Small repair and tool shops keep telling us they have room and money for one machine, and it has to drill, tap, bore and mill. Let's build them a floor-standing drilling and milling machine with a table that swivels. I expect 300 a year. It's a middle-priced product: they'll pay for solid, but not for fancy.

What it has to do: holes up to 32 mm in steel, which means 4.5 kN of thrust, and face mills up to 80 mm, which push sideways with about 1.3 kN. Speeds from 45 rpm or slower to 1,200 or faster, with no step bigger than double. Drilling stroke at least 100 mm. Work weighs up to 80 kg, has a footprint up to 600 x 200 mm and stands up to 380 mm tall under the spindle nose. I also want to reach the middle of a plate 550 mm wide. Table travel at least 450 x 220 mm, with power feed lengthways at around 100 mm a minute and one faster rate. It must drill at any angle from upright to level, to either side, and the table must turn at least 40 degrees each way. Customers already own Morse 4 tools and clamps for 14 mm T-slots, so both must fit.

Setting the height is a one-person job by hand, 50 N at most. Nothing may reach above 2.3 m at any setting, and the whole thing stays under 600 kg so that a small fork truck can place it. Supply is 380 V three-phase. Expect chips and brushed-on cutting oil everywhere. After a power cut it must stay off until someone restarts it. The power feed must not run with the spindle switched off, and must stop by itself at both ends.

---

**What the cuts ask for**

I size the spindle for 5 kN upward and 1.5 kN sideways, a little over the brief. An 80 mm face mill at 1.3 kN needs 1.3 kN x 40 mm = 52 N m. The spindle stands 332 mm in front of the column's way, so drilling tries to open the frame with 5 kN x 0.332 m = 1.7 kN m. That calls for a deep closed column and long slides.

**The head moves, on a square column**

Either the table or the head must travel in height. A rising table would lift the table, its feed, saddle and swivel, about 140 kg, plus 80 kg of work. The head with its slide, gearbox and motor is about 165 kg and never changes, so the head moves.

A round column is cheaper, but the head loses its angle each time it is unclamped. Against milling it holds only by friction: 1.3 kN x (275 + 60) mm = 436 N m, or over 7 kN at the surface of a 120 mm tube. I choose a hollow iron column, 178 x 263 mm with walls about 11 mm thick and inner ribs. Its dovetail guides a slide 328 mm long.

A Tr26 x 5 screw lifts the head. At a friction of 0.15 it needs 1.6 kN x 11.75 mm x 0.225 = 4.2 N m. On a 96 mm crank that is 44 N before the ways add their drag. Bevel gears of 18 and 36 teeth halve it.

**Low speeds need gears**

An inverter with one fixed ratio is simple. Geared for 1,200 rpm, though, a 1.5 kW, 940 rpm motor gives only 15.2 x 940 / 1,200 = 12 N m, against the 52 needed. Belts must reduce 940 to 45 rpm, 21:1. In two stages, with 60 mm small pulleys, the large ones would be 275 mm, and each change means opening a cover.

So three sliding clusters give eight speeds. The lowest is 940 x 26/44 x 18/62 x 18/72 = 40 rpm, the highest 940 x 35/45 x 59/31 = 1,391. No step exceeds 1.7. At 40 rpm the spindle gets 15.2 x 23.3 x 0.94 = 333 N m, so the last low pair is 18 mm wide. The gears are case-hardened steel in a 4 litre oil bath, and an impeller on the input shaft feeds the top gear, which stands above the oil.

**Quick levers, slow worm**

The quill is 85 mm thick and strokes 120 mm. A 20-tooth pinion of module 2 drives a rack cut into it. The lever knobs stand 218 mm from the axis, so 1.5 kN takes 1,500 x 20 / 218 = 138 N. At 4.5 kN that would be 413 N, too much for a hand. For large drills a cone clutch therefore couples a 40:1 worm, which moves the quill 3.14 mm a turn. Taper roller bearings take thrust and side load, and a spiral spring returns the quill.

**Laying the head over**

Lying level, the head hangs on its pivot with about 185 N m. Swung by hand at half a metre, that is 370 N with the bolts loose. A 36:1 worm with a lead angle of 4.5 degrees holds it and turns it 10 degrees a turn. Three M12 bolts in a ring slot clamp it, and a pin in a groove ends the tilt at 90 degrees each way.

**Turning below the table**

A turning plate on top would need a diameter of 632 mm to carry a 600 x 200 footprint. Putting the swivel between saddle and table needs only a 420 mm turntable, and the long travel turns with the work. The table is 900 x 240 mm. All three ways are 55-degree dovetails with 1:100 taper gibs, which take up wear.

A feed shaft from the spindle gearbox would have to follow the head's height, the cross travel and the swivel. The table gets its own 0.18 kW motor instead, with a 40:1 worm and a two-speed gear set: 103 and 169 mm a minute. A slipping clutch passes 8 N m, about 8 x 25/19 x 2π/0.004 x 0.25 = 4.1 kN at the table. The limit contact opens 2.5 mm before the dog meets its stop.

**Making 300 a year**

Frame, slides, head and boxes are sand-cast iron. The volume pays for patterns but not for metal moulds. The castings mostly get 1 degree of draft, rounded inner corners and 3 to 5 mm of stock where they are machined. Cabinet, tray and covers are laser-cut sheet, folded or welded, so they need no press tools. Shafts are turned, most gears hobbed, and lead-screw nuts and shift forks are bronze.

Motors, bearings, seals, standard screws, switchgear, way covers and knobs are bought. Both motors sit on standard IEC flanges, so the choice of maker stays open.

**Power that stays off**

The main contactor holds itself in through its own contact and drops out when the supply fails. The feed contactor's 24 V passes the spindle switch, the feed switch and the limit contact of the chosen direction. A lockable main switch and an emergency stop complete it.

**Order of assembly**

The base is bolted to the welded cabinet. Saddle, swivel, table and feed box follow, then the column with its lift screw and slide. Quill and feed are built into the head on the bench before it is bolted to the slide. The gear shafts are finished under a press, meshed in a fixture and lowered into the gearbox together. Lid, motor and wiring come last.

**Check against the brief**

- Thrust 4.5 kN, 32 mm holes, 80 mm face mill: sized for 5 and 1.5 kN; cutting to be tested.
- Speeds: met, 40 to 1,391 rpm, largest step 1.7.
- Stroke: met, 120 mm.
- Tapping and boring: the spindle switch reverses the motor, and the worm feeds the quill finely by hand; both to be tested.
- Work height: met, 430 mm under the nose; the tallest work leaves 50 for the tool. A 32 mm Morse 4 drill stands out over 200, so I must ask whether it has to fit there; column and lift screw would then grow by at least 150.
- Footprint: met, 680 x 240 mm between the chip troughs.
- 80 kg of work: the table is meant for 100; to be tested.
- Plate 550 wide: met, 313 mm from spindle to way cover.
- Travel: met with the table square, 500 x 250 mm. Swivelled, the dogs must be set closer to keep the feed motor off the column. If that is forgotten, 4.1 kN can crush a hand there, so a bumper switch on the motor must drop out the main contactor; the feed contactor alone would pull in again once the hand is free.
- Power feed: met, 103 and 169 mm a minute.
- Drilling angle: the pivot gives 90 degrees each way once the head is wound up, but it isn't met until the cable is held clear; at the lowest height the cable loop comes into the crank's sweep. It carries 380 V, so an arm on the column must hold it clear at every height and tilt, also of the gearbox, which swings through the loop's place when the head is laid to the left; to be tried.
- Table swivel: met, 45 degrees each way with the table drawn clear of the column; it is read on a scale and has no hard stop.
- Morse 4, T-slot 14 and 380 V: met, with a 31.267 mm socket at 1:19.25, slots 14 mm wide over 24 x 9.5 mm of head room, and motors and transformer for 380 V.
- 50 N at the crank: estimated at 40, 22 for the screw and 18 allowed for ways, bearings and bevels; to be tested.
- Height: met, about 2.06 m with the head at the top.
- Mass: not shown. The target is 500 kg dry, but the estimate by module is 540, about 544 with oil. That is too close to 600 for an estimate; the model's volumes must be summed before release.
- Restart and feed interlock: met by the circuit. End stops: not met yet; the mains' phase sequence must be checked at installation, or each limit contact stops the wrong direction. A phase-sequence relay in the main contactor's coil circuit must prevent that; the rails are full, so room must be found.
- Chips and oil: wipers, way covers, gaskets and a tray are there; to be tested.
- Middle price: not costed; I need a target price, and quotes for 300 a year.

Weak spots remain. There is no guard round the cutter, and every machine must get one: clear, adjustable, and with a switch that opens the main contactor when it is swung aside, so that swinging it back starts nothing. Fully forward, 104 of the saddle's 280 mm overhang the base; how far the loaded table dips there must still be worked out. Forcing 5 kN through a lever takes 460 N and stresses its thread to an estimated 315 MPa. C45 yields at about 340, so the levers must be of quenched and tempered 42CrMo4, good for at least 750. Many cast edges need dressing by hand before painting.

The model that follows has none of these five changes yet: bumper switch, cable arm, phase relay, guard and lever steel. I won't release it until all five are in.

design.py (build123d, millimetres) builds the pieces and their assembly, and ends with product, the parts list, where each made piece names the folder of its shop programs. Its other words: bodies: what moves as one, the first standing still; joins: how the copies of a body hold; joints: a tree, each at 0 in the pose drawn; stops: copies that meet at the end of a range; loops: pins that close a linkage; couples: gears, screws, belts and cables; followers: pushed along until they touch; springs: their two ends; order: each copy with the way it comes from, and how far; show: about six seconds of the product at work; stands: false if it is held, hung or bolted down; mounted: what a wall, door or bench holds; along: threaded on before the wire is fixed; slings: cloth or cord fast to two bodies; carries: the load of its use; yearly: how many are made in a year; spec: the ratings, loads, sizes and flows of such a product; drives: what moves each axis; tools: tool points with their payload; harnesses: wires and cables with their ends, holds and runs, cut to length; fills: oil, gas, sand, potting or vacuum in a vessel, not drawn. Part 1 of 9:

FILE: design.py
"""Gear-head drilling and milling machine with a swivel table.

+x points to the rear, -y to the operator's right; x = 0 is the back of the cabinet.
"""
import math

from build123d import *


# ---- Fits and common sizes
RUN = 0.04  # comes off a shaft that turns or slides in its bore
PUSH = 0.02  # comes off a shaft that is pushed into its hub, and off a key's seat
PRESS, OILER_PRESS = 0.04, 0.025  # goes onto a shaft that is pressed in; grey iron bears less round a small hole
SEAT, ROLLER_SEAT = 0.01, 0.02  # interference on both seats of a ball bearing, and of a roller bearing
SPLINE_PLAY, SPIGOT_PLAY, END_PLAY = 0.12, 0.1, 0.2
FLOAT = 0.5  # room behind a shaft's floating bearing
FEATHER_PLAY, WORM_KEY_PLAY = 0.08, 0.12  # go onto the keyway of a sliding gear, and onto that of the feed worm, which its set screw locks
DOWEL_SLOT = 1  # the second dowel of a pair stands in a slot that is so much longer than the pin is thick
MODULE = 2
PRESSURE_ANGLE = 20
BACKLASH = 0.14  # comes off each tooth
TOOTH_LEAD = 1  # bevel on the ends of teeth that slide into mesh, at their tips
CLEAR = {4: 4.5, 5: 5.5, 6: 6.6, 8: 9, 10: 11, 12: 13.5, 16: 17.5}  # clearance holes
COUNTERBORE = {5: 10, 6: 11, 8: 14, 10: 17}
KEYS = {4: (4, 2.5, 1.8), 5: (5, 3, 2.3), 6: (6, 3.5, 2.8), 8: (7, 4, 3.3)}  # DIN 6885 width: height, depth in shaft, in hub
CIRCLIPS = {15: (14.3, 1, 2.2, 3.6, 1.7), 20: (19, 1.2, 2.6, 4, 2), 25: (23.9, 1.2, 3, 4.4, 2), 40: (37.5, 1.75, 4.4, 6, 2.5)}  # DIN 471 shaft: groove, thickness, width, lug, hole
WASHERS, SPRING_WASHERS = {12: (13, 24, 2.5), 16: (17, 30, 3)}, {10: (10.2, 18.1, 2.2), 12: (12.2, 21.1, 2.5)}  # ISO 7089, DIN 127 B
BEARINGS = {6001: (12, 28, 8), 6007: (35, 62, 14), 6008: (40, 68, 15), 6202: (15, 35, 11), 6203: (17, 40, 12)}
THRUST, THRUST_BALL = (17, 30, 9), 4.76  # 51103
ROLLER_BEARINGS = {32008: (40, 68, 19, 19, 14.5), 32007: (35, 62, 18, 18, 14)}  # bore, outside, width, cone, cup
HOUSINGS = {number: sizes[1] - seat for kinds, seat in ((BEARINGS, SEAT), (ROLLER_BEARINGS, ROLLER_SEAT)) for number, sizes in kinds.items()}
FLOATING = {number: sizes[1] + SEAT for number, sizes in BEARINGS.items()}  # housings in which the outer ring slides
ROLLERS = {32008: (6.6, 22, 12.36, -114.3, 126.16), 32007: (6.4, 20, 12.26, -103.14, 114.2)}  # diameter, count, lean, apex, distance from it
RACEWAY_ANGLE = 13.86
SHEET, SHEET_RADIUS, CORNER_GAP, GASKET = 1.5, 1.5, 0.2, 0.5
TICK_WIDTH, TICK_DEPTH, TICK_CUTTER, TICK_LENGTH, INDEX_DOT = 0.5, 0.2, 1, 4.5, 2
EDGE = 0.4  # broken edges of turned pieces
TABLE_EDGE, FRAME_EDGE = 0.5, 1  # broken edges of table and turntable, and of base and column
RELIEF = {6: 4.4, 8: 6, 10: 7.7, 17: 15.4}  # DIN 76 thread undercuts
DRAFT, CAST_RADIUS, BLEND, STOCK, SMALL_STOCK = 1, 5, 2.5, 5, 3  # sand castings; machining stock on large and on small ones
BUSH, DOWEL, SEAL_WIDTH = (17, 22, 20), (6, 24, 14), 7  # bore, outside, length; diameter, length, pressed length

# ---- Stand
CABINET_LENGTH, CABINET_WIDTH, CABINET_HEIGHT, PLATE = 716, 428, 435, 4
FOOT_LENGTH, FOOT_THICK, FOOT_INNER, FOOT_OUTER = 88, 20, 190, 252
ANCHOR_Y, ANCHOR_HOLE = 234, 18
GUSSET_THICK, GUSSET_TOP, FORK_HEIGHT = 10, 68, 52
TRAY_FLARE, TRAY_RIM, TRAY_RADIUS = 18, 64, 6
PAD_LENGTH, PAD_WIDTH, PAD_THICK = 70, 56, GUSSET_THICK
SIDE_PANEL, SIDE_PANEL_Z = (542, 270), 252
END_PANEL, END_PANEL_Z = (324, 324), 213
PANEL_DEPTH, PANEL_INSET, PANEL_LAP = 10, 10, 22
SPACER = (6.4, 10)  # sleeves behind the screws of the panels: bore, outside

# ---- Base and column
BASE_Z = CABINET_HEIGHT + PLATE
BASE_FRONT, BACK = -708, -8
BASE_HALF, BASE_LEDGE, BED_HALF, BASE_WALL = 212, 523, 168, 11
BASE_BOLTS = [(x, y) for x in (-668, -48) for y in (-180, 180)]
BASE_RIBS, RIB, NUT_TROUGH, BRACKET_PAD, BOLT_BOSS = (-480, -330, -201), 10, (32, 28, 11), 60, 16
COLUMN_SEAT, COLUMN_FOOT, COLUMN_TOP = 570, 610, 1623
COLUMN_FRONT, COLUMN_HALF, COLUMN_WALL, COLUMN_TOE = -186, 131.5, 11, -196
COLUMN_BOLTS = [(x, y) for x in (-173, -101, -29) for y in (-150, 150)]
COLUMN_RIBS, COLUMN_RIB, COLUMN_ROOF, COLUMN_SHELF, NUT_SLOT = (760, 1300, 1460), (8, 14), 18, 22, 28
CAP_X, CAP_HALF, CAP_HEIGHT, CAP_WALL = (-217, -11), 81, 56, 6
CAP_SCREWS = [(x, y) for x in (-166, -54) for y in (-52, 52)]
POCKET_HALF, POCKET_Z, POCKET_BACK, COLUMN_EYE = 86, (909, 1181), -90, 70
COVER, COVER_Z, COVER_DEPTH = (212, 316), 1045, 12
GLAND_Y, GLAND_Z = 39, 1128
FEED_CABLE_HOLE = (-132, -COLUMN_HALF, 654)

# ---- Dovetails, 55 degrees, each with a 1:100 taper gib: half width at the root, depth, length of the slide
FLANK = math.tan(math.radians(35))
GIB, GIB_TAPER, GIB_PROUD = 8, 0.01, 2
GIB_SCREW, GIB_WELL = (18, 28), (19, 13)  # head and length of the screws; the wells in which they follow the gib for 15, which takes up 0.15
FLANK_CUTTER = (40, 10, 21)  # diameter, neck, height
SADDLE_TOOLING, SWIVEL_TOOLING, SLIDE_TOOLING = (180, 120), (70, 140), (60, 60)  # holes that hold the slides on their fixtures
CROSS_WAY, LONG_WAY, LIFT_WAY = (122, 22, 280), (71, 18, 444), (80, 25, 328)
CROSS_LAND, LIFT_LAND, LIFT_LAND_HALF, WAY_RELIEF = 605, -190, 126, 1.5
CROSS_LOCKS, LONG_LOCKS, LIFT_LOCKS = [(0, 13)], [(-172, 10), (172, 10)], [(-95, 17), (85, 17)]  # along the way, depth
LOCK_HEAD = (16, 38, 70)  # diameter, shoulder and top
LOCK_BAR = (8, 60)  # the cross bars of the locks on saddle and swivel pass the turntable all round
LOCK_TURNS = 21  # until a lock screw is off its thread
CROSS_WAY_END, LIFT_WAY_FOOT = -250, 680
CROSS_OIL, LONG_OIL, LIFT_OIL = (172.5, 70, 14), (120, 45, 10), (129.7, 11, 21)  # ball oilers: across, along the way, depth
CROSS_NUT_OIL, LIFT_NUT_OIL, NUT_OIL_HOLE = (172.8, 33), (-129.3, 39), 6  # ball oilers of the nuts: across, depth
OIL_LINE, OIL_GROOVE, WIPER, WIPER_INSET = 28, (4, 1.5, 36), (30, 6, 4.5), 20  # from the dovetail's root; width, depth, inset; felt strips

# ---- Saddle, swivel and table; table heights count down from its top
SADDLE_X, SWIVEL_ANGLE, TABLE_SHIFT, TABLE_TOP = -510, 31, 38, 773
CROSS_RANGE, LONG_RANGE, SWIVEL_LIMIT = (-162, 88), (-320, 180), 45
SADDLE_HALF, TURNTABLE_D, TURNTABLE_TOP, TURNTABLE_THICK, TURNTABLE_SPIGOT = 172, 420, 667, 14, 230
SWIVEL_RING, SWIVEL_LIP, SWIVEL_BOLT_ANGLES, SWIVEL_NUT_SEAT = 147, 8, (48, 132, 228, 312), -98
TEE_HEAD, RING_SLOT, RING_ENTRY = (22, 8), (13, 23.5), 13.5  # M12 T-slot bolts; throat and head room; half width of the window behind the slot
SWIVEL_DISC, NUT_POCKET_Y, NUT_POCKET_TOP, NUT_POCKET_DEPTH = 18, (72, 150), -70, 36
SPIGOT_DEPTH, SWIVEL_INDEX, SWIVEL_TICK, CHANNEL_HALF, BRIDGE_HALF = 16, 120, 9, 58, 100
SWIVEL_SCALE, TILT_SCALE = (51, SWIVEL_INDEX - 50, 100), (91, -90, 180)  # ticks, the first one's angle, their span
TABLE_LENGTH, TABLE_WIDTH, TABLE_THICK = 900, 240, 44
SLOT_PITCH, SLOT_COUNT = 44, 5
TABLE_SLOT, DOG_SLOT = (14, 14, 24, 23.5), (10, 4, 17, 10)  # throat, neck, head room, floor; the first is T-slot 14 to ISO 299
TABLE_PARTING, TABLE_RELIEF = -32, 38
TROUGH_Y, TROUGH_HALF, TROUGH_DEPTH = (340, 415), 102, 26
DOG_Z, DOG, DOG_SCREWS, DOG_GRIP = -23, (48, 20, 18), [(-12, 0), (12, 0)], 7  # length, height, thickness; metal under the screw heads
DOG_NUT, STOP_WIDTH, STOP_SCREWS = (16, 5.5, 9.8, 3.5), 60, [(-20, -60), (20, -60)]  # width and height of the nut's foot, and of its tongue
STOP_THICK, STOP_GRIP = 10, 4
LIMIT, LIMIT_SCREWS, LIMIT_GLAND = (26, (-53, -13), 22), [(-18, -38), (18, -38)], 10  # limit switch: half width, from and to, depth
LIMIT_PIN, LIMIT_LEAD, LIMIT_TRAVEL = (8, 20, 6), 4, 6  # its plungers: diameter, length, height; they open after 1.5, and meet the dogs 4 before the stop block does
SCREW_D, SCREW_LEAD, SCREW_ROOT, NUT_LENGTH = 24, 4, 19, 50  # Tr24 x 4
CROSS_PLAIN, LONG_THREAD = 60, (-800, -160)  # from the base's front and the table's right end
THRUST_COLLAR, OIL_TUBE = (17, 26, 6), (2.5, 4, 80)  # bore, outside, length
LONG_NUT_OIL_Y, OIL_TUBE_END = -12, 30  # from the nut's middle
CROSS_SCREW_Z, CROSS_NUT_X, CROSS_NUT_SCREWS, CROSS_BRACKET = 545, 60, (-14, 14), 124  # the turntable passes 29 over the handwheel, and stops short of its handle
LONG_SCREW_Z, LONG_NUT_SEAT, LONG_NUT_PAD, LONG_NUT_SCREWS, LONG_BRACKET = -86, -104, (44, 32), (-24, 24), 50
LONG_BRACKET_SOLE = 18  # below the screw's axis
NUT_LEAF, NUT_SLIT = 8, 2  # set screws spread the leaf to take up backlash
CROSS_NUT_ADJUSTERS, LONG_NUT_ADJUSTERS = [(x, -14) for x in (-14, 14)], [(x, 11) for x in (-20, 20)]
CROSS_DOWELS, LONG_DOWELS = [(x, 0) for x in (-42, 42)], [(x, 66) for x in (-25, 25)]
THRUST_SEAT, BRACKET_NOSE, CROSS_BOSS, LONG_BOSS, DIAL_D, DIAL_SLEEVE = (30.5, 9), 35, 48, 38, 48, 26
THRUST_SHIM = (17, 24, 1)  # DIN 988 rings behind a table screw's outer race, made up to leave 0.05 of end float at most
CROSS_BRACKET_SCREWS = [(x, y) for x in (-42, 42) for y in (-18, 18)]
LONG_BRACKET_SCREWS = [(x, 66) for x in (-50, 0, 50)]
BRACKET_THICK, DIAL_LENGTH, WHEEL_HUB, WHEEL_BORE = 18, 20, 26, 14
WHEEL_D, WHEEL_HANDLE_R, WHEEL_FACE, WHEEL_PARTING, WHEEL_ANGLE = 158, 69, 34, 17, 212
WHEEL_WASHER = (10.5, 30, 2.5)  # DIN 9021
SCREW_TICKS, QUILL_TICKS = 40, 63

# ---- Pleated way covers: half width, depth of a fold, folds, screws
CROSS_COVER, CROSS_COVER_Z, CROSS_COVER_EAR = (140, 12, 24, 110), 628, 18
LIFT_COVER, LIFT_COVER_EAR = (80, 18, 22, 72), 12

# ---- Table feed box: x across the table, y up, z outward, from the screw's axis at the table's right end
FEED_X, FEED_Y, FEED_LENGTH, FEED_END_WALL, FEED_BOSS = (-116, 45), (-140, 36), 140, 14, 7
FEED_TAB_X, FEED_TAB_Y = (-98, 66), (25, 78)
FLANGE_RELIEF = (52, 2)  # the plate's edge stands back from the motor's flange: half length, depth
FEED_PLATE_SCREWS = [(x, 68) for x in (-81, -16, 49)]
FEED_CASE_SCREWS = [(-107, -131), (36, -131), (-107, 26), (38, 18)]
FEED_MOTOR_Y, FEED_MID = -50, 70
FEED_MOTOR = (140, 9, 115, 95, 3, 11, 23, 4)  # IEC 63 B5: flange, thickness, hole circle, spigot, its height, shaft, its length, key
FEED_WORM_MODULE, WORM_D, WORM_WHEEL_TEETH, WORM_WHEEL_FACE = 1.5, 20, 40, 16
FEED_WHEEL_AT = (-5, FEED_MOTOR_Y - (WORM_D + FEED_WORM_MODULE * WORM_WHEEL_TEETH) / 2)
FEED_PINION, FEED_SLOW, FEED_FAST = 19, (37, 25), (44, 18)  # 103 and 169 mm a minute
FEED_FACE, FEED_GAP, FEED_SLOW_Z, FEED_FAST_Z, FEED_SHIFT = 12, 19, 94, 34, 29  # in neutral the cluster stands 2.5 from both gears
LAY_KEYS, LAY_SEAT = (39.5, 100.5), 15 + PRESS / 2  # the keyed gears are a light press
SEAL_LEAD, CLUSTER_MOUTH = 15, 3  # angle of the long screw's cones for the seals' lips; bevel that leads screw and key into the cluster
FEED_DOWELS, FEED_CASE_DOWELS = [(x, 68) for x in (-48, 16)], [(-111, -70), (38, -115)]
FEED_SEALS, FEED_INNER_BOSS = ((24, 35), (17, 30)), 9  # shaft, housing
SLIP_FACE, SLIP_WASHER, SLIP_SPRING, SLIP_NUT = 32, 2, 2, 5  # overload clutch of the worm wheel, 8 N m
SLIP_SLOT = (4, 6.1)  # width and floor of the shaft's slot for the washer's tab
SLIP_DISC = (31.5, 16.3, 1.75)  # its disc spring, DIN 2093 A, 2.45 high when free
FEED_SELECTOR_Y = -29
SPOT_FACE, PLUG_RING = (24, 2), (16.2, 19.9, 1.5)  # under oil plugs and sight glasses
FEED_GLASS, FEED_DRAIN, FEED_FILLER = (-69, -109), (-74, 112), (-50, 100)

# ---- Head slide and lift
SLIDE_Z, SLIDE_HALF, SLIDE_FRONT = 1022, 129, -242
LIFT_RANGE = (-24, 368)
TILT_Z, TILT_FACE, DRUM_D, TILT_SPIGOT, TILT_FLANGE = 1055, -372, 204, 100, 24
TILT_RING, TILT_LIP, TILT_BOLT_ANGLES = 79, 10, (35, 145, 270)
TILT_ENTRY, TILT_ENTRY_DEPTH = 0, 96  # the bolts go in from the drum's hollow
TILT_LIMIT, TILT_STOP = 90, (60, 8, 14, 5)  # the stop pin: its radius from the axis, diameter, length, and how far it stands out
TILT_MODULE, TILT_TEETH, TILT_WHEEL_FACE, TILT_WORM_D, TILT_WORM_Z = 2.5, 36, 20, 32, -45  # at a lead angle of 4.5 degrees the worm locks itself
TILT_HUB, TILT_HUB_CIRCLE, TILT_SPIGOT_LENGTH, TILT_SCREW_GRIP = (40, 80), 60, 10, 22  # the wheel's bore and hub, on the head's spigot
TILT_WORM, TILT_BUSH, TILT_BUSH_SCREW, TILT_BUSH_TAP, TILT_FLATS = (22, 32, 50, 72), (17, 38, 58), 40, 9, 13  # ends of thread, shoulder, journal and hexagon; bore, outside, end
TILT_WORM_NECK, TILT_WORM_BEVEL = 25, 4  # the thread runs out on a cone at each end, which leaves it blunt
TILT_STRIP = (14, 0.8, 2)  # width, thickness, gap between its ends
TILT_POINTER, TILT_INDEX, FLANGE_D = (16, 10), 20, DRUM_D + 2  # length and width, and its angle above the horizontal on the head's flange
LIFT_X, LIFT_D, LIFT_LEAD, LIFT_NUT_SCREWS, LIFT_NUT_SEAT = -140, 26, 5, (-13, 13), 2  # Tr26 x 5
LIFT_PLATE, LIFT_SPIGOT, LIFT_PLATE_CIRCLE, LIFT_LOCK_NUT = 16, 22, 62, (17, 28, 5)
BEVEL_TEETH, BEVEL_FACE, BEVEL_WHEEL_BACK, BEVEL_PINION_BACK = (18, 36), 12, 40, 56
CRANK_Z, CRANK_Y, CRANK_RADIUS, CRANK_THICK, CRANK_OPENING, CRANK_CIRCLE = 946, 178, 96, 19, 76, 90
LIFT_THREAD, LIFT_JOURNAL = (CRANK_Z + 45, COLUMN_TOP - 160), (COLUMN_TOP - LIFT_SPIGOT - 1, COLUMN_TOP + LIFT_PLATE + 1)
CRANK_SEAT, CRANK_FLANGE, CRANK_BOSS = COLUMN_HALF + 2, (43, 10), 38

# ---- Head: x from the spindle's axis, z from the floor
SPINDLE_X, NOSE_Z, SPINDLE_TOP = -547, 835, 1333
HEAD_FRONT, HEAD_BACK, HEAD_HALF, HEAD_BOTTOM, HEAD_TOP, HEAD_UNDERCUT = -64, 158, 75, 921, 1190, 107
QUILL_D, QUILL_Z, QUILL_STROKE = 85, (851, 1130), 120
COLLAR_D, COLLAR_HEIGHT, COLLAR_LUG, BUFFER, COLLAR_SCREW_ANGLES = 98, 50, 12, 4, (-47, -10)
COLLAR_SCREW_Z, COLLAR_GROOVE = QUILL_Z[0] + COLLAR_HEIGHT / 2, (82, 10.2)  # the collar's screws stand in this groove and take the depth stop's load
LOWER_BEARING_Z, UPPER_BEARING_Z = 880, 1104  # backs of the cups
SPINDLE_SPLINE, SLEEVE_SPLINE = (6, 26, 30, 6), (8, 36, 40, 7)  # ISO 14: count, minor, major, width
PRELOAD_NUT, QUILL_SEAL, QUILL_SEAL_Z, NOSE_GREASE = (35, 52, 8), (40, 62), 895, (120, 885)  # the last: angle and height of the nipple
PRELOAD_SPACER, TAB_WASHER, TAB_SLOT, PRELOAD_THREAD = (35.2, 44, 9), (35, 44, 57, 1.25), (6, 14.5), 19  # DIN 5406 MB7; width and floor of the spindle's slot for it
PINION_TEETH, PINION_Z = 20, 977
PINION_X = QUILL_D / 2 - MODULE + MODULE * PINION_TEETH / 2
PINION_RIM = (-HEAD_HALF - 34, -HEAD_HALF + 30)
MORSE_4 = (31.267, 0.05194, 107)  # DIN 228 socket: gauge diameter, taper, depth
DRIFT_SLOT, DRIFT_WINDOW, DRIFT_Z, DRIFT_ANGLE = (39, 12.2), (45, 14), NOSE_Z + 117.5, 45  # DIN 228 slot for a drill's tang, and the quill's window for the drift
DRAWBAR_FLATS, NOSE_D, NOSE_FELT = 17, 60, (67, 5)
DEPTH_X, DEPTH_LUG_TOP, DEPTH_NUT = -78, 941, 10
QUILL_LOCK_X, QUILL_LOCK_Z, QUILL_KEY_Z = -48, 940, 968
LOCK_BORE, LOCK_WEDGE, LOCK_GAP, LOCK_BLOCKS = 20, 20, 9, (31, 80)  # angle of the blocks' flats, and their ends from the head's middle
QUILL_CHAMBER, QUILL_OILER_Z, NUT_POCKET = (1060, 1160), 1010, (82, 14)
NOSE_THREAD, SPLINE_NECK = (74, 1.5, 9), 6  # diameter, pitch, length
BADGE_AT, NOTICE_AT, DEPTH_SCALE_AT = (-2, 1148), (87, 1151), (32, 1035)
DEPTH_SCALE_HALF, DEPTH_TICKS = 10, ((2, 5), (10, 9))  # spacing and length

# ---- Quill feed: x to the rear, y up, z outward, from the pinion's axis on the head's right face
WORM_BOX_R, WORM_BOX_TOP, WORM_BOX_DEPTH, WORM_BOX_FLANGE = 60, 83, 60, 10
WORM_BOX_SCREWS = [(-21, 91), (44, 91), (-66, -30)]
FINE_Y, FINE_Z, FINE_BOSS, SPACER_SCREW = (WORM_D + MODULE * WORM_WHEEL_TEETH) / 2, 31, 88, 56
WORM_SPACER, SPACER_BORE, SPACER_GROOVE = (45, 73), 25, (30, 10.1)  # between the fine worm's bearings
FINE_WHEEL_D, FINE_WHEEL_HUB, QUILL_DIAL_D = 100, 44, 84
FINE_FLAT = (6, 8)  # under the handwheel's set screw: from the axis, and length
HUB_SKIRT, QUILL_DIAL_Z, QUILL_DIAL_SCREW = (72.5, 77), 61, 7  # the dial is zeroed on the hub's skirt
HUB_Z, HUB_CAP, HUB_CAP_CIRCLE, PINION_END, CLUTCH_TRAVEL = (72, 115), 7, 42, 112, 0.7
CONE, HUB_SPLINE, DIAL_RECESS = (36, 14, 7), (6, 21, 25, 5), (86, 2)  # the cone's radius, length, and run for 1 of radius; ISO 14; the hub can follow 2.1 of wear into the recess
NEEDLE_THRUST = (10, 24, 2, 1)  # AXK 1024 between two AS 1024: bore, outside, rollers, washer
LEVER_ANGLE, LEVER_TILT, LEVER_ROOT, LEVER_LENGTH = 64, 18, (19, 98.5), 208
LEVER_D, LEVER_THREAD = 15, (14, 1.5, 1, 12)  # the thread's diameter, pitch
CLUTCH_LEVER_ANGLE, CLUTCH_LEVER_Z = 222, 23
CLUTCH_SPRING, DIAL_SCREW = (70, 89), 13
CLUTCH_COIL = (34, 2.5, 3, 26)  # outside, wire, coils, free length
SPRING_CUP_D, SPRING_CUP_CIRCLE, SPRING_WIDTH, SPRING_STRIP, SPRING_SLIT, SPRING_ARBOR = 80, 90, 32, 1, 1.2, 16
SPRING_TURNS, SPRING_Z, CIRCLIP_SEAT = 13, 3.5, (36, 1)  # the last is the spot face under the pinion shaft's circlip

# ---- Gearbox: x from the spindle's axis, z from its underside
BOX_FRONT, BOX_HALF, BOX_HEIGHT, BOX_WALL, BOX_FLOOR, BOX_HEEL = -123, 105, 141, 10, 13, 222
LID, LID_PAD, MOTOR_X = 17, 31, 196
MOTOR = (250, 11, 215, 180, 4, 28, 60, 8)  # IEC 100 B5, as FEED_MOTOR
SOCKET_ROOM, SOCKET_FOOT, FOOT_RECESS = 2, (36, 2), (38, 1)  # under the motor's shaft; the step that backs its socket's floor; diameter and corner of the first cluster's recess for it
ROTOR_SHOULDER = (36, 30, 40)  # inside the bought motor, behind its bearing: diameter, from and to
MOTOR_BOX_ANGLE, MOTOR_BOX_Z, MOTOR_GLAND, MOTOR_GLAND_LENGTH = -125, (34, 128), (125, 42, 82), 12
BOX_SCREWS = [(x, y) for x in (-50, 107) for y in (-62, 62)]
LID_SCREWS = [(x, side * y) for x, y in ((-112, 94), (165, 96), (307, 33)) for side in (-1, 1)]
BOX_DRAIN, BOX_FILLER, BOX_GLASS = (202, -44), (-85, 50), (-40, 80)  # at the glass, the oil reaches the bull gear and the first wheel
LID_DOWELS, LID_SCREW_BOSS, BOX_SPIGOT, BOX_SCREW_SEAT, SCREW_RING = [(-40, 100), (130, -100)], 22, 15, 6, (8.2, 12, 1)
LID_ROOF, LID_RIB, LID_BOSS = 8, 8, 10  # the last is the wall round each hole
BEARING_FLOOR, GEARS_Z, SLEEVE_BEARING_Z = 5, 18, BOX_FLOOR - BEARINGS[6008][2]
BOX_SEAL, SLEEVE_SEAL, SLEEVE_SEAL_Z, LID_NECK = (40, 55), (35, 52), 22, (76, 25)  # shaft, housing; the lid's boss round the upper seal
FIRST_HIGH, FIRST_LOW = (35, 35), (26, 44)  # teeth, driver and driven
SECOND_HIGH, SECOND_LOW = (35, 45), (18, 62)
THIRD_HIGH, THIRD_LOW = (59, 31), (18, 72)
FIRST_FACE, SECOND_FACE, THIRD_FACE, TOP_FACE, FIRST_GAP, GROOVE, GROOVE_FLANGE, PRONG = 10, 12, 18, 10, 24, 6, 2, 7
BULL_SPIGOT = (56, 6)  # joins the bull gear to the third cluster, and stays under the roots of its teeth
FIRST_SHIFT, SECOND_SHIFT, THIRD_SHIFT = 22, 25, 29
FIRST_Z, SHARED_GEAR_Z, THIRD_Z, TOP_GEAR_Z = 64, 63, 77, 112
SECOND_Z, FIRST_WHEEL_Z, INPUT_BEARING_Z = GEARS_Z + SECOND_SHIFT, SHARED_GEAR_Z + SECOND_FACE + 1, BOX_HEIGHT + 3
FEATHERS, SHAFT_KEYS, SEAL_Z = (75, 46.5), (74.5, 126), -12
IMPELLER, IMPELLER_SLOTS, PUMP_CHAMBER, PUMP_INLET = (50, 9), (6, 5, 6), (52, 10), 30  # diameter and height; count, width and depth
PUMP, PUMP_Z, PUMP_SCREWS, PUMP_CHANNEL = (30, 54, 18), GEARS_Z - 1, [(-23, 40), (23, 40)], (6, 7)  # half width, reach and height; width and height
OIL_PIPE, OIL_PIPE_AT, OIL_PIPE_GAP = (8, 1, 20), (0, 46), 1.5  # diameter, wall, bend; from its mouth to the top gear's teeth
SELECTORS = [(229, 75), (94, 62), (-4, 100)]
SELECTOR_LEVER_ANGLES = (108, -30, 181)
SHORT_ARM = 25
SELECTOR_ARMS, WAISTS = (33, 42, 35, SHORT_ARM), (31, 38, 48, 26)  # the fourth is the feed box's
FORK_RODS, FEED_ROD, FORK_ROD, ROD_SEAT, FORK_BOSS = [(198, -70), (55, -70)], (-81, 0), 12, 8, 12
FORK_ENDS, THIRD_FORK_ENDS = (-17.5, 17.5), (-20, 13.5)
SELECTOR_D, SELECTOR_HEIGHT, SELECTOR_LEVER_Z, DETENT_R, FEED_DETENT_R = 54, 39, 27, 19, 13
ARM_DEPTH, ARM_PIN, DETENT_BALL, DETENT_STROKE, DETENT_HOLE, STOP_PIN = 22, 8, 4.5, 1.5, 4, 4
ARM_WALL, ARM_SEAT, ARM_PLAY = 8.5, (22, 14, 10.5), 0.3  # the wall is milled to this behind each arm: half width, how far past the shaft, corner radius
CROSS_PIN, CROSS_PIN_Z, CROSS_PIN_ANGLE = (4, 24), 5, -55  # through arm and shaft; turned from the lever so that each faces its box's opening

# ---- Electrics
SWITCH_BOX, SWITCH_BOX_DEPTH, SWITCH_BOX_AT = (150, 150), 125, (22, 1108)
SWITCH_RIM, SWITCH_LID_INSET, SWITCH_LID_GAP = 7, 9, 1
SWITCH_GASKET, COVER_GASKET = (3, 2), 14  # closed-cell foam: thickness, free and squeezed; free thickness
SWITCH_GLANDS, SWITCH_BOX_SCREWS = [(10, -30), (0, 30)], [(-25, -45), (-25, 45), (-65, 0)]
CONTROL_PLACES = [(-30, -36), (30, -36), (-50, 33), (-14, 33), (38, 33)]  # feed and spindle switch, start, off, emergency stop
CONTROL_HOLE, CONTACT_DEPTH, REVERSER_ANGLES, ISOLATOR_ANGLES = 22.5, 46, (-60, 0, 60), (0, 90)
ISOLATOR_X, ISOLATOR_BAY, ISOLATOR_WALL = -48, 28, 5  # the main switch sits in a bay of the column's left wall
GEAR_PLATE, GEAR_PLATE_THICK, GEAR_PLATE_SCREWS = (160, 260), 2, (140, 240)
RAIL_LENGTH, RAIL_HEIGHT, RAIL_Y, RAIL_SCREWS = 160, 7.5, (-72, 72), (-45, 45)
BREAKER, RELAY, FEED_RELAY, SUPPLY = (45, 78, 68, 44, 3), (45, 58, 73, 51, 6), (27, 48, 46, 36, 5), (54, 78, 58, 44, 2)  # width, height, depth, shoulder, poles
MAINS_STRIP, EARTH_STRIP, HEAD_STRIP = ((5.2 * poles, 48, 42, 32, poles) for poles in (3, 2, 9))
END_STOP, WIRE_ENTRY = (5, 44, 32, 20, 0), (14, 4)  # the entries lie so far under the shoulder, and are so deep
RAIL_ROWS = [(-80, END_STOP, BREAKER, RELAY, SUPPLY, END_STOP), (-80, END_STOP, FEED_RELAY, EARTH_STRIP, MAINS_STRIP, BREAKER, HEAD_STRIP, END_STOP)]  # where each row starts
DUCT, DUCT_SLOTS = (120, 25, 60, 1.5), (15, 9)  # length, width, height, wall; pitch and width
PLATE_EARTH, BOX_EARTH, LID_EARTH, COVER_EARTH, EARTH_LUGS = (-9, 121), (-50, 0), (-60, 2), (70, 112), (2, 2, 1, 1)
MOTOR_LID, MOTOR_LID_SCREWS, MOTOR_POSTS = (138, 148), [(0, MOTOR_BOX_Z[0] - 4), (0, MOTOR_BOX_Z[1] + 4)], [(112, -18, 48 + 13 * k) for k in range(6)]  # U, V, W, earth, thermal switch
FEED_LID, FEED_LID_SCREWS, FEED_POSTS = (87, 90), [(y, z) for y in (-25, 25) for z in (39, 87)], [(62, 10 * k - 15, 42) for k in range(4)]
FEED_CABLE_EXIT, TERMINAL_POST, BUSHING_HOLE = (12, 84), 4, (11.1, 10, 2.4)  # the last: diameter, across its flats, wall
CONDUIT_D, CONDUIT_BORE, CLIP_FOOT = 16, 11.5, 16
CABLE_D, CABLE_CLIP_FOOT, CLIP_PILLAR, PILLAR_AT = 6.4, 11, (5.3, 10, 40), (-69, 0)  # the pillar carries the feed cable's anchor
SWIVEL_CLIP_Y, SWIVEL_CLIP_Z, SADDLE_CLIP_AT = (60, 160), -100.5, (-115, 172.7, 620)  # the limit switch's cable
CLIP_PLACES, BOX_CLIP = [(-85, 864, 0), (-85, 1002, 0), (-85, 1140, 0), (-150, 1240, 90)], (190, 62, -40)  # on the column's left side, and under the gearbox: place and turn

# ---- Grease nipple, DIN 71412 A
GREASE_NIPPLE_D = 6  # thread, major diameter
GREASE_NIPPLE_DEEP = 5.5  # length of the thread
GREASE_NIPPLE_AF = 7  # hexagon, across flats
GREASE_NIPPLE_BODY = 3  # height of the hexagon
GREASE_NIPPLE_ANGLE = 0  # the head's lean from the thread's axis
GREASE_NIPPLE_Z = 3  # height at which the head's axis leaves the thread's
GREASE_NIPPLE_OUT = 0  # along the head's axis to its foot
GREASE_NIPPLE_HEAD = 6.5  # diameter of the head's bead, which the coupler grips

# ---- Weld stud, ISO 13918 PT
WELD_STUD_M = 5  # thread, major diameter
WELD_STUD_PITCH = 0.8  # thread pitch
WELD_STUD_L = 16  # length from the sheet, flange included
WELD_STUD_FLANGE = 6.5  # flange diameter
WELD_STUD_H = 1  # flange thickness, 0.7 to 1.4

ADD, CUT, KEEP = Mode.ADD, Mode.SUBTRACT, Mode.INTERSECT
UP, DOWN, REAR, FRONT, LEFT, RIGHT = (0, 0, 1), (0, 0, -1), (1, 0, 0), (-1, 0, 0), (0, 1, 0), (0, -1, 0)
FLIP = Rot(180, 0, 0)
SLOPE = math.tan(math.radians(DRAFT))


# ---- Geometry that is worked out from the sizes
def polar(radius, angle):
    return radius * math.cos(math.radians(angle)), radius * math.sin(math.radians(angle))


def heading(a, b):
    return math.degrees(math.atan2(b[1] - a[1], b[0] - a[0]))


def frame(origin, z=UP, x=None):
    return Location(Plane(origin, x_dir=x, z_dir=z))


def circle_of(diameter, count, start=0, z=0):
    return [Pos(*polar(diameter / 2, start + 360 * k / count), z) for k in range(count)]


def corners(size, inset=0, z=0):
    return [Pos(i * (size[0] / 2 - inset), j * (size[1] / 2 - inset), z) for i in (-1, 1) for j in (-1, 1)]


def centres(pair):
    return MODULE * sum(pair) / 2


def between(a, from_a, b, from_b):
    """The shaft that has both centre distances, to the right of the line from a to b."""
    span = math.dist(a, b)
    x, y = polar(from_a, heading(a, b) - math.degrees(math.acos((from_a ** 2 + span ** 2 - from_b ** 2) / (2 * from_a * span))))
    return a[0] + x, a[1] + y


def in_mesh(angle, a, b, *pairs):
    """The angle of shaft b at which each pair of gears slides into mesh, shaft a standing at the given angle."""
    line = heading(a, b)
    miss = lambda turn, pair: abs(((line - angle) * pair[0] + (line + 180 - turn) * pair[1]) / 360 % 1 - 0.5)
    first, second = pairs[0]
    turns = [line + 180 + ((line - angle) * first - 180 - 360 * k) / second for k in range(second)]
    return min(turns, key=lambda turn: miss(turn, pairs[-1]))


def swing(rise, arm):
    return math.degrees(math.asin(rise / arm))


INPUT_AT, THIRD_AT = (MOTOR_X, 0), polar(centres(THIRD_LOW), 14)
SECOND_AT = between(THIRD_AT, centres(SECOND_LOW), INPUT_AT, centres(FIRST_LOW))
SECOND_TURN = in_mesh(0, INPUT_AT, SECOND_AT, FIRST_HIGH, FIRST_LOW)
THIRD_TURN = in_mesh(SECOND_TURN, SECOND_AT, THIRD_AT, SECOND_HIGH, SECOND_LOW)
SPINDLE_TURN = in_mesh(THIRD_TURN, THIRD_AT, (0, 0), THIRD_LOW, THIRD_HIGH)
LAY_AT = between((0, 0), centres(FEED_SLOW), FEED_WHEEL_AT, centres((FEED_PINION, FEED_SLOW[0])))
LAY_TURN = in_mesh(WHEEL_ANGLE, (0, 0), LAY_AT, FEED_SLOW[::-1], FEED_FAST[::-1])
FEED_WHEEL_TURN = in_mesh(LAY_TURN, LAY_AT, FEED_WHEEL_AT, (FEED_SLOW[0], FEED_PINION))
FEED_WORM_TURN = (FEED_WHEEL_TURN - 90) * WORM_WHEEL_TEETH % 360
RACK_GAPS = [PINION_Z + (k + (180 - LEVER_ANGLE) * PINION_TEETH / 360 % 1) * math.pi * MODULE for k in range(-3, 22)]

# Each selector's arm: its angle as it stands, and in the other gear
GROOVES_Z = (FIRST_Z + FIRST_FACE + FIRST_GAP / 2, SECOND_Z + SECOND_FACE + GROOVE_FLANGE + GROOVE / 2, THIRD_Z + THIRD_FACE + GROOVE / 2)
RISES = [z - at[1] for z, at in zip(GROOVES_Z, SELECTORS)]
ARM_ANGLES = [(180 - swing(RISES[0], SELECTOR_ARMS[0]), 180 - swing(RISES[0] - FIRST_SHIFT, SELECTOR_ARMS[0])),
              (180 - swing(RISES[1], SELECTOR_ARMS[1]), 180 - swing(RISES[1] - SECOND_SHIFT, SELECTOR_ARMS[1])),
              (swing(RISES[2], SELECTOR_ARMS[2]), swing(RISES[2] + THIRD_SHIFT, SELECTOR_ARMS[2])),
              (90 - swing(FEED_SHIFT / 2, SHORT_ARM), 90 + swing(FEED_SHIFT / 2, SHORT_ARM))]
THROWS = [other - drawn for drawn, other in ARM_ANGLES]
LEVER_ANGLES = (*SELECTOR_LEVER_ANGLES, ARM_ANGLES[3][0] + 180)
CROSS_PINS = [Rot(0, 0, (lever + CROSS_PIN_ANGLE) % 180 - arm[0]) * frame((0, 0, CROSS_PIN_Z), REAR) for lever, arm in zip(LEVER_ANGLES, ARM_ANGLES)]  # within each arm
FORK_SIZES = [(FORK_RODS[0], INPUT_AT, WAISTS[0], FIRST_GAP, FORK_ENDS, FORK_BOSS), (FORK_RODS[1], THIRD_AT, WAISTS[1], GROOVE, FORK_ENDS, FORK_BOSS),  # rod, shaft, waist, groove, boss, length of the slot
              (FORK_RODS[1], (0, 0), WAISTS[2], GROOVE, THIRD_FORK_ENDS, FORK_RODS[1][0]), ((0, FEED_ROD[0]), (0, 0), WAISTS[3], FEED_GAP, FORK_ENDS, FORK_BOSS)]

# Frames of the modules
CABINET = Pos(-CABINET_LENGTH / 2, 0, 0)
SADDLE = Pos(SADDLE_X, 0, 0)
SWIVEL = Pos(SADDLE_X, 0, TABLE_TOP) * Rot(0, 0, SWIVEL_ANGLE)
TABLE = SWIVEL * Pos(0, TABLE_SHIFT, 0)
HEAD = Pos(SPINDLE_X, 0, 0)
BOX = HEAD * Pos(0, 0, HEAD_TOP)

# Frames within them. A way's x points to its gib and its z into the slide; on a face, z points outward
CROSS_FRAME = frame((0, 0, CROSS_LAND), UP, LEFT)
LONG_FRAME = frame((0, 0, -TABLE_THICK), DOWN, FRONT)
LIFT_FRAME = frame((LIFT_LAND, 0, SLIDE_Z), FRONT, RIGHT)
BASE_FACE = frame((BASE_FRONT, 0, CROSS_SCREW_Z), FRONT, RIGHT)
LEFT_END = frame((0, TABLE_LENGTH / 2, LONG_SCREW_Z), LEFT, FRONT)
RIGHT_END = frame((0, -TABLE_LENGTH / 2, LONG_SCREW_Z), RIGHT, REAR)
FEED_MOTOR_FACE = frame((FEED_X[1], FEED_MOTOR_Y, FEED_MID), REAR, RIGHT)
FEED_SELECTOR_FACE = frame((FEED_X[0], FEED_SELECTOR_Y, FEED_MID), FRONT, UP)
COVER_FACE = frame((BACK, 0, COVER_Z), REAR, LEFT)
POCKET_FACE = frame((POCKET_BACK, 0, COVER_Z), REAR, LEFT)
CRANK_AXIS = frame((LIFT_X, 0, CRANK_Z), LEFT, REAR)
DRUM_FACE = frame((TILT_FACE, 0, TILT_Z), FRONT, RIGHT)
TILT_AXIS = frame((-(TILT_WORM_D + TILT_MODULE * TILT_TEETH) / 2, 0, TILT_WORM_Z), RIGHT, REAR)  # within the drum's face: upright on the left, its hexagon below
FEED_SIDE = frame((PINION_X, -HEAD_HALF, PINION_Z), RIGHT, REAR)
SPRING_SIDE = frame((PINION_X, HEAD_HALF, PINION_Z), LEFT, REAR) * Rot(0, 0, -LEVER_ANGLE)
FINE_AXIS = frame((0, FINE_Y, FINE_Z), FRONT, RIGHT)
FINE_SCREW_Z = FINE_BOSS + END_PLAY + DIAL_LENGTH + FINE_WHEEL_HUB / 2
SELECTOR_FACES = [frame((x, -BOX_HALF, z), RIGHT, REAR) for x, z in SELECTORS]
SWITCH_BACK = frame((SWITCH_BOX_AT[0], HEAD_HALF + SWITCH_BOX[0] / 2, SWITCH_BOX_AT[1]), REAR, LEFT)
LEVER_SEATS = [Rot(0, 0, 120 * k) * Pos(LEVER_ROOT[0], 0, LEVER_ROOT[1]) * Rot(0, 90 - LEVER_TILT, 0) for k in range(3)]
CROSS_NUT_ENDS = (SADDLE_X + CROSS_NUT_X + CROSS_RANGE[0] - NUT_LENGTH / 2, SADDLE_X + CROSS_NUT_X + CROSS_RANGE[1] + NUT_LENGTH / 2)
DOG_Y = (-LONG_RANGE[0] - TABLE_SHIFT + (STOP_WIDTH + DOG[0]) / 2, -LONG_RANGE[1] - TABLE_SHIFT - (STOP_WIDTH + DOG[0]) / 2)
LIFT_NUT_ENDS = (TILT_Z + LIFT_RANGE[0] - NUT_LENGTH / 2, TILT_Z + LIFT_RANGE[1] + NUT_LENGTH / 2)
SHELF_Z, SWIVEL_SOLE, FEED_FLOOR = CRANK_Z - BEVEL_WHEEL_BACK - 1, TURNTABLE_TOP - TABLE_TOP, FEED_LENGTH - FEED_END_WALL
SLIP_Z, FEED_RIM, BOX_RIM = FEED_MID - WORM_WHEEL_FACE / 2, BRACKET_THICK + GASKET, BOX_HEIGHT - GASKET
FEED_PLUGS = [frame((FEED_DRAIN[0], FEED_Y[0], FEED_DRAIN[1]), RIGHT), frame((FEED_FILLER[0], FEED_Y[1], FEED_FILLER[1]), LEFT)]
FEED_GLASS_SEAT = Pos(*FEED_GLASS, FEED_LENGTH - SPOT_FACE[1])
BOX_DRAIN_SEAT, BOX_GLASS_SEAT = Pos(*BOX_DRAIN, SPOT_FACE[1]) * FLIP, frame((BOX_GLASS[0], BOX_HALF - SPOT_FACE[1], BOX_GLASS[1]), LEFT)
LONG_NUT_AXIS = frame((0, 0, 0), LEFT, FRONT)
CROSS_OILER, LONG_OILER, CRANK_OILER = frame((0, CROSS_BOSS / 2, 41), LEFT), frame((0, LONG_BOSS / 2, 35), LEFT), frame((0, -CRANK_BOSS / 2, 152), RIGHT)
WORM_BOX_NIPPLE, QUILL_OILER = frame((0, WORM_BOX_TOP - SLOPE * FINE_Z, FINE_Z), LEFT), frame((0, HEAD_HALF, QUILL_OILER_Z), LEFT)
LONG_NUT_OILER, NOSE_NIPPLE = frame((-TABLE_WIDTH / 2, LONG_NUT_OIL_Y, LONG_SCREW_Z), FRONT), Rot(0, 0, NOSE_GREASE[0]) * frame((COLLAR_D / 2, 0, NOSE_GREASE[1]), REAR)
CROSS_NUT_OILER, LIFT_NUT_OILER = (frame((x, y, z), (x, 0, 0)) for (x, z), y in ((CROSS_NUT_OIL, -CROSS_NUT_X), (LIFT_NUT_OIL, TILT_Z - SLIDE_Z)))  # within their ways
SPRING_CUP_SCREWS, POINTER_Z = circle_of(SPRING_CUP_CIRCLE, 3, 100), DEPTH_SCALE_AT[1] + (QUILL_STROKE - SHEET) / 2
HEAD_FLANGE, QUILL_BOSS_Z = HEAD.inverse() * DRUM_FACE, QUILL_Z[0] + COLLAR_HEIGHT + BUFFER
TILT_BORE_DEPTH, TILT_GROOVE = TILT_WHEEL_FACE / 2 + 3 - TILT_WORM_Z, (TILT_STOP[0], 90 - TILT_LIMIT, 2 * TILT_LIMIT, TILT_STOP[1] + 0.1, TILT_STOP[3] + 1)
TILT_WHEEL_SCREWS, TILT_DOWELS = circle_of(TILT_HUB_CIRCLE, 4, 45, -TILT_SPIGOT_LENGTH), [(side * TILT_HUB_CIRCLE / 2, 0) for side in (1, -1)]
TILT_BUSH_LOCK, FEED_SEAL_Z = frame((-TILT_BUSH[1] / 2, 0, TILT_BUSH_SCREW), FRONT), FEED_FLOOR - FEED_INNER_BOSS + BUSH[2] + 1
PRELOAD_Z, NEEDLE_SEAT = UPPER_BEARING_Z + ROLLER_BEARINGS[32007][2], HUB_CAP - NEEDLE_THRUST[2] - 2 * NEEDLE_THRUST[3]
PIPE_FOOT = (MOTOR_X + OIL_PIPE_AT[0], OIL_PIPE_AT[1], PUMP_Z + PUMP_CHANNEL[1] - 1)
PIPE_RISE, PIPE_REACH = BOX_HEIGHT - 1 - TOP_FACE / 2 - PIPE_FOOT[2], math.dist(PIPE_FOOT[:2], THIRD_AT) - MODULE * (THIRD_HIGH[0] + 2) / 2 - OIL_PIPE_GAP
FEED_WORM_SCREW = frame((-FEED_MOTOR[5] / 2 - 6, 0, -17), FRONT)
CROSS_COVER_SCREWS = [[frame((x, side * CROSS_COVER[3], CROSS_COVER_Z + CROSS_COVER_EAR), face) for side in (-1, 1)]
                      for x, face in ((SADDLE_X + CROSS_WAY[2] / 2, REAR), (COLUMN_FRONT, FRONT))]
LIFT_COVER_SCREWS = [[frame((LIFT_LAND - LIFT_WAY[1] - 1 - LIFT_COVER[1] / 2, side * (LIFT_COVER[0] + 7), SLIDE_Z - LIFT_WAY[2] / 2), DOWN) for side in (-1, 1)],
                     [frame((LIFT_LAND - LIFT_WAY[1], side * LIFT_COVER[3], LIFT_WAY_FOOT + LIFT_COVER_EAR), FRONT) for side in (-1, 1)]]
CLIPS = [frame((x, COLUMN_HALF, z), LEFT, FRONT) * Rot(0, 0, -turn) for x, z, turn in CLIP_PLACES]
GEARBOX_CLIP = Pos(*BOX_CLIP[:2]) * Rot(0, 0, BOX_CLIP[2] - 90) * FLIP

SWIVEL_CLIPS, SADDLE_CLIP = [frame((-TABLE_WIDTH / 2, y, SWIVEL_CLIP_Z), FRONT, UP) for y in SWIVEL_CLIP_Y], frame(SADDLE_CLIP_AT, LEFT, UP)
GROMMETS = [frame((FEED_CABLE_HOLE[0], side * COLUMN_HALF, FEED_CABLE_HOLE[2]), (0, side, 0)) for side in (-1, 1)]
ISOLATOR_FACE = frame((ISOLATOR_X, COLUMN_HALF, COVER_Z), LEFT, FRONT)
PLATE_TAPS = [(x, y) for y in (*RAIL_Y, 0) for x in RAIL_SCREWS]
MOTOR_LID_TAPS, FEED_LID_TAPS = ([frame((lid[0], *at), REAR) for at in screws] for lid, screws in ((MOTOR_LID, MOTOR_LID_SCREWS), (FEED_LID, FEED_LID_SCREWS)))
FEED_BUSHING = frame((FEED_LID[1], *FEED_CABLE_EXIT), REAR)
FEED_INDEX = frame((0, DIAL_D / 2, FEED_LENGTH + FEED_BOSS - 3), LEFT)
WORM_BOX_INDEXES = [Pos(-QUILL_DIAL_D / 2 - 3, 0, WORM_BOX_DEPTH), frame((3 - FINE_BOSS, FINE_Y + 25, FINE_Z), LEFT)]
LOCK_EYE, QUILL_LOCK = frame((0, 0, LOCK_HEAD[2] - 8), REAR), frame((QUILL_LOCK_X, 0, QUILL_LOCK_Z), LEFT, REAR)
LOCK_BOLT_THREAD = [LOCK_HEAD[1] - LOCK_BLOCKS[1] - end for end in (LOCK_BLOCKS[0] - 2, 0)]
CRANK_PINS = [frame((0, 0, BEVEL_PINION_BACK - 9), REAR), frame((0, 0, CRANK_Y + CRANK_THICK / 2), LEFT)]
SWITCH_BOX_HOLES = [frame((-SWITCH_BOX[0] / 2, y, z), REAR) for z, y in SWITCH_BOX_SCREWS]


def gib_back(way, along, depth):
    return way[0] + GIB + GIB_TAPER * along + FLANK * depth


def slot_lips(way, along):
    """The flats that take the knife edges off a slot's two flanks."""
    depth = max(2, way[1] + 1 - FLANK_CUTTER[2])
    return -way[0] - RUN - FLANK * depth, gib_back(way, along, depth)


def gib_wells(way):
    """In the two ends of a slide, beside the thin and the thick end of its gib."""
    depth, end = way[1] / 2 + 3, way[2] / 2
    return [frame((gib_back(way, side * end, depth) + 7.5, side * end, depth), (0, side, 0)) for side in (-1, 1)]


def gib_screws(way):
    """Their heads bear on the two ends of the gib; a new gib's thin end lies at the floor of its well."""
    return [well * Pos(0, 0, z) for well, z in zip(gib_wells(way), (0.5 - GIB_WELL[1], GIB_PROUD))]


def lock_screws(way, locks, handle):
    """Their points bear on the back of the gib."""
    return [frame((gib_back(way, along, depth), along, depth), REAR, UP) * Rot(0, 0, handle) for along, depth in locks]


def way_oilers(oil):
    return [frame((side * oil[0], *oil[1:]), (side, 0, 0)) for side in (-1, 1)]


def way_wipers(way):
    """At both ends of a slide's two lands."""
    return corners((2 * (way[0] + OIL_LINE), way[2] - 2 * WIPER_INSET))


def circlip_groove(shaft, start):
    """As a step of the shaft."""
    return CIRCLIPS[shaft][0], start + CIRCLIPS[shaft][1] + 0.1


def crest(way):
    return way[0] + FLANK * (way[1] - WAY_RELIEF)


def beside_dovetail(way, half):
    """What is cut away on one side of a dovetail, with the relief at its root."""
    root, depth, _ = way
    return [(root - FLANK * WAY_RELIEF, -WAY_RELIEF), (root + 2, -WAY_RELIEF), (root + 2, 0), (half, 0), (half, depth + 2 * STOCK), (crest(way), depth + 2 * STOCK), (crest(way), depth - WAY_RELIEF)]


def tee_slot(throat, neck, room, floor):
    """The section of a T-slot as (across, height), from a little above its face."""
    return both_sides([(throat / 2, 1), (throat / 2, -neck), (room / 2, -neck), (room / 2, -floor)])


# ---- Features; each works on the part that is being built
def block(x, y, z, mode=ADD):
    """A box between limits; one number is a half width."""
    spans = [(-s, s) if isinstance(s, (int, float)) else s for s in (x, y, z)]
    with Locations(tuple(sum(s) / 2 for s in spans)):
        Box(*(abs(b - a) for a, b in spans), mode=mode)


def disc(diameter, start, end, places=((0, 0),), mode=ADD):
    with Locations(*places), Locations((0, 0, (start + end) / 2)):
        Cylinder(diameter / 2, abs(end - start), mode=mode)


def bore(diameter, start, end, places=((0, 0),)):
    disc(diameter, start, end, places, CUT)


def counterbore(size, start, seat, end, places):
    bore(CLEAR[size], start, seat, places)
    bore(COUNTERBORE[size], seat, end, places)


def rectangle(x, y, grow=0):
    """Corners between limits; one number is a half width."""
    (left, right), (low, high) = ((-s, s) if isinstance(s, (int, float)) else sorted(s) for s in (x, y))
    return [(left - grow, low - grow), (right + grow, low - grow), (right + grow, high + grow), (left - grow, high + grow)]


def both_sides(half):
    return [*half, *((-u, *rest) for u, *rest in reversed(half))]


def sketch(outline, radius=0):
    """A face from its corners; a third number on a corner is its own radius."""
    with BuildSketch() as section:
        Polygon(*(p[:2] for p in outline), align=None)
        for u, v, r in ((*p, radius)[:3] for p in outline):
            if r:
                fillet(section.vertices().sort_by_distance((u, v, 0))[0], r)
    return section.sketch


def prism(plane, outline, start, end, mode=ADD, radius=0, edge=0):
    """Extrudes an outline; edge rounds both ends."""
    solid = extrude(plane.offset(start) * sketch(outline, radius), end - start, dir=plane.z_dir, mode=Mode.PRIVATE).solid()
    add(solid.fillet(edge, solid.faces().filter_by(plane).edges()) if edge else solid, mode=mode)


def drafted(plane, outline, start, end, mode=ADD, radius=0, edge=0, draft=DRAFT):
    """Extrudes an outline that narrows by the draft; edge rounds the narrow end."""
    face, ahead = (plane.offset(start) * sketch(outline, radius)).face(), plane.z_dir * (end - start)
    solid = Solid.extrude_taper(face if face.normal_at().dot(ahead) > 0 else face.mirror(plane.offset(start)), ahead, draft)
    add(solid.fillet(edge, solid.faces().sort_by(Axis((0, 0, 0), ahead))[-1].edges()) if edge else solid, mode=mode)


def creases(body, hollow=True):
    """The sharp edges that would be inside corners of a casting: hollow ones on a pattern, proud ones on a core."""
    normals = {}
    for face in body.faces():
        for edge in face.edges():
            normals.setdefault(edge, []).append(face.normal_at(edge @ 0.5))
    return ShapeList(edge for edge, pair in normals.items() if pair[0].cross(pair[-1]).dot(edge % 0.5) * (-1 if hollow else 1) > 0.42)


def rounded_off(face, radius):
    """What a circle reaches of a face, in lines and arcs."""
    outline = face.outer_wire()
    for step in (-radius, radius):
        outline = Wire([edge if edge.geom_type == GeomType.LINE else Edge.make_three_point_arc(edge @ 0, edge @ 0.5, edge @ 1) for edge in outline.offset_2d(step).edges()])
    return Face(outline)


def casting(outside, *cores):
    add(outside)
    for core in cores:
        add(core, mode=CUT)


def turned(profile, mode=ADD):
    """Revolves (radius, z) corners about z; a third number rounds the corner."""
    add(revolve(Plane.XZ * sketch(profile), Axis.Z, mode=Mode.PRIVATE), mode=mode)


def boss(diameter, start, end, foot=0, mode=ADD):
    """A cast boss that narrows by the draft, with a fillet at its foot."""
    r, up = diameter / 2, math.copysign(1, end - start)
    root = [(0, start - up), (r + foot + 0.5, start - up), (r + foot + 0.5, start), (r, start, foot)] if foot else [(0, start), (r, start)]
    turned([*root, (r - SLOPE * abs(end - start), end), (0, end)], mode)


def beside_boss(diameter, start, end):
    """Takes away what stands round a cast boss, but for the fillet at its foot."""
    turned([(diameter / 2, start, BLEND), (2 * diameter, start), (2 * diameter, end), (diameter / 2 - SLOPE * abs(end - start), end)], CUT)


def stepped(start, *steps, mode=ADD, ends=(EDGE, EDGE)):
    """A shaft with chamfered ends, or a bore, from (diameter, where it ends) steps."""
    profile, z = [], start
    for diameter, end in steps:
        profile += [(diameter / 2, z), (diameter / 2, end)]
        z = end
    if mode == ADD:
        (first, _), (last, _), (near, far) = profile[0], profile[-1], ends
        profile = [(first - near, start), (first, start + near), *profile[1:-1], (last, z - far), (last - far, z)]
    turned([(0, start), *profile, (0, z)], mode)


def edge_waste(start, out, size, beyond=2):
    """The corners of the triangle that breaks a square edge; out is the sum of its faces' normals."""
    tip, normals = Vector(start) + Vector(out) * beyond, [Vector(axis) * sign for axis, sign in zip((REAR, LEFT, UP), out) if sign]
    return [tip, *(tip - normal * (size + 2 * beyond) for normal in normals)]


def break_edges(edges, size):
    """Chamfers straight edges, each given as (from, to, out)."""
    add([Solid.extrude(Face(Wire.make_polygon(edge_waste(start, out, size))), Vector(end) - Vector(start)) for start, end, out in edges], mode=CUT)
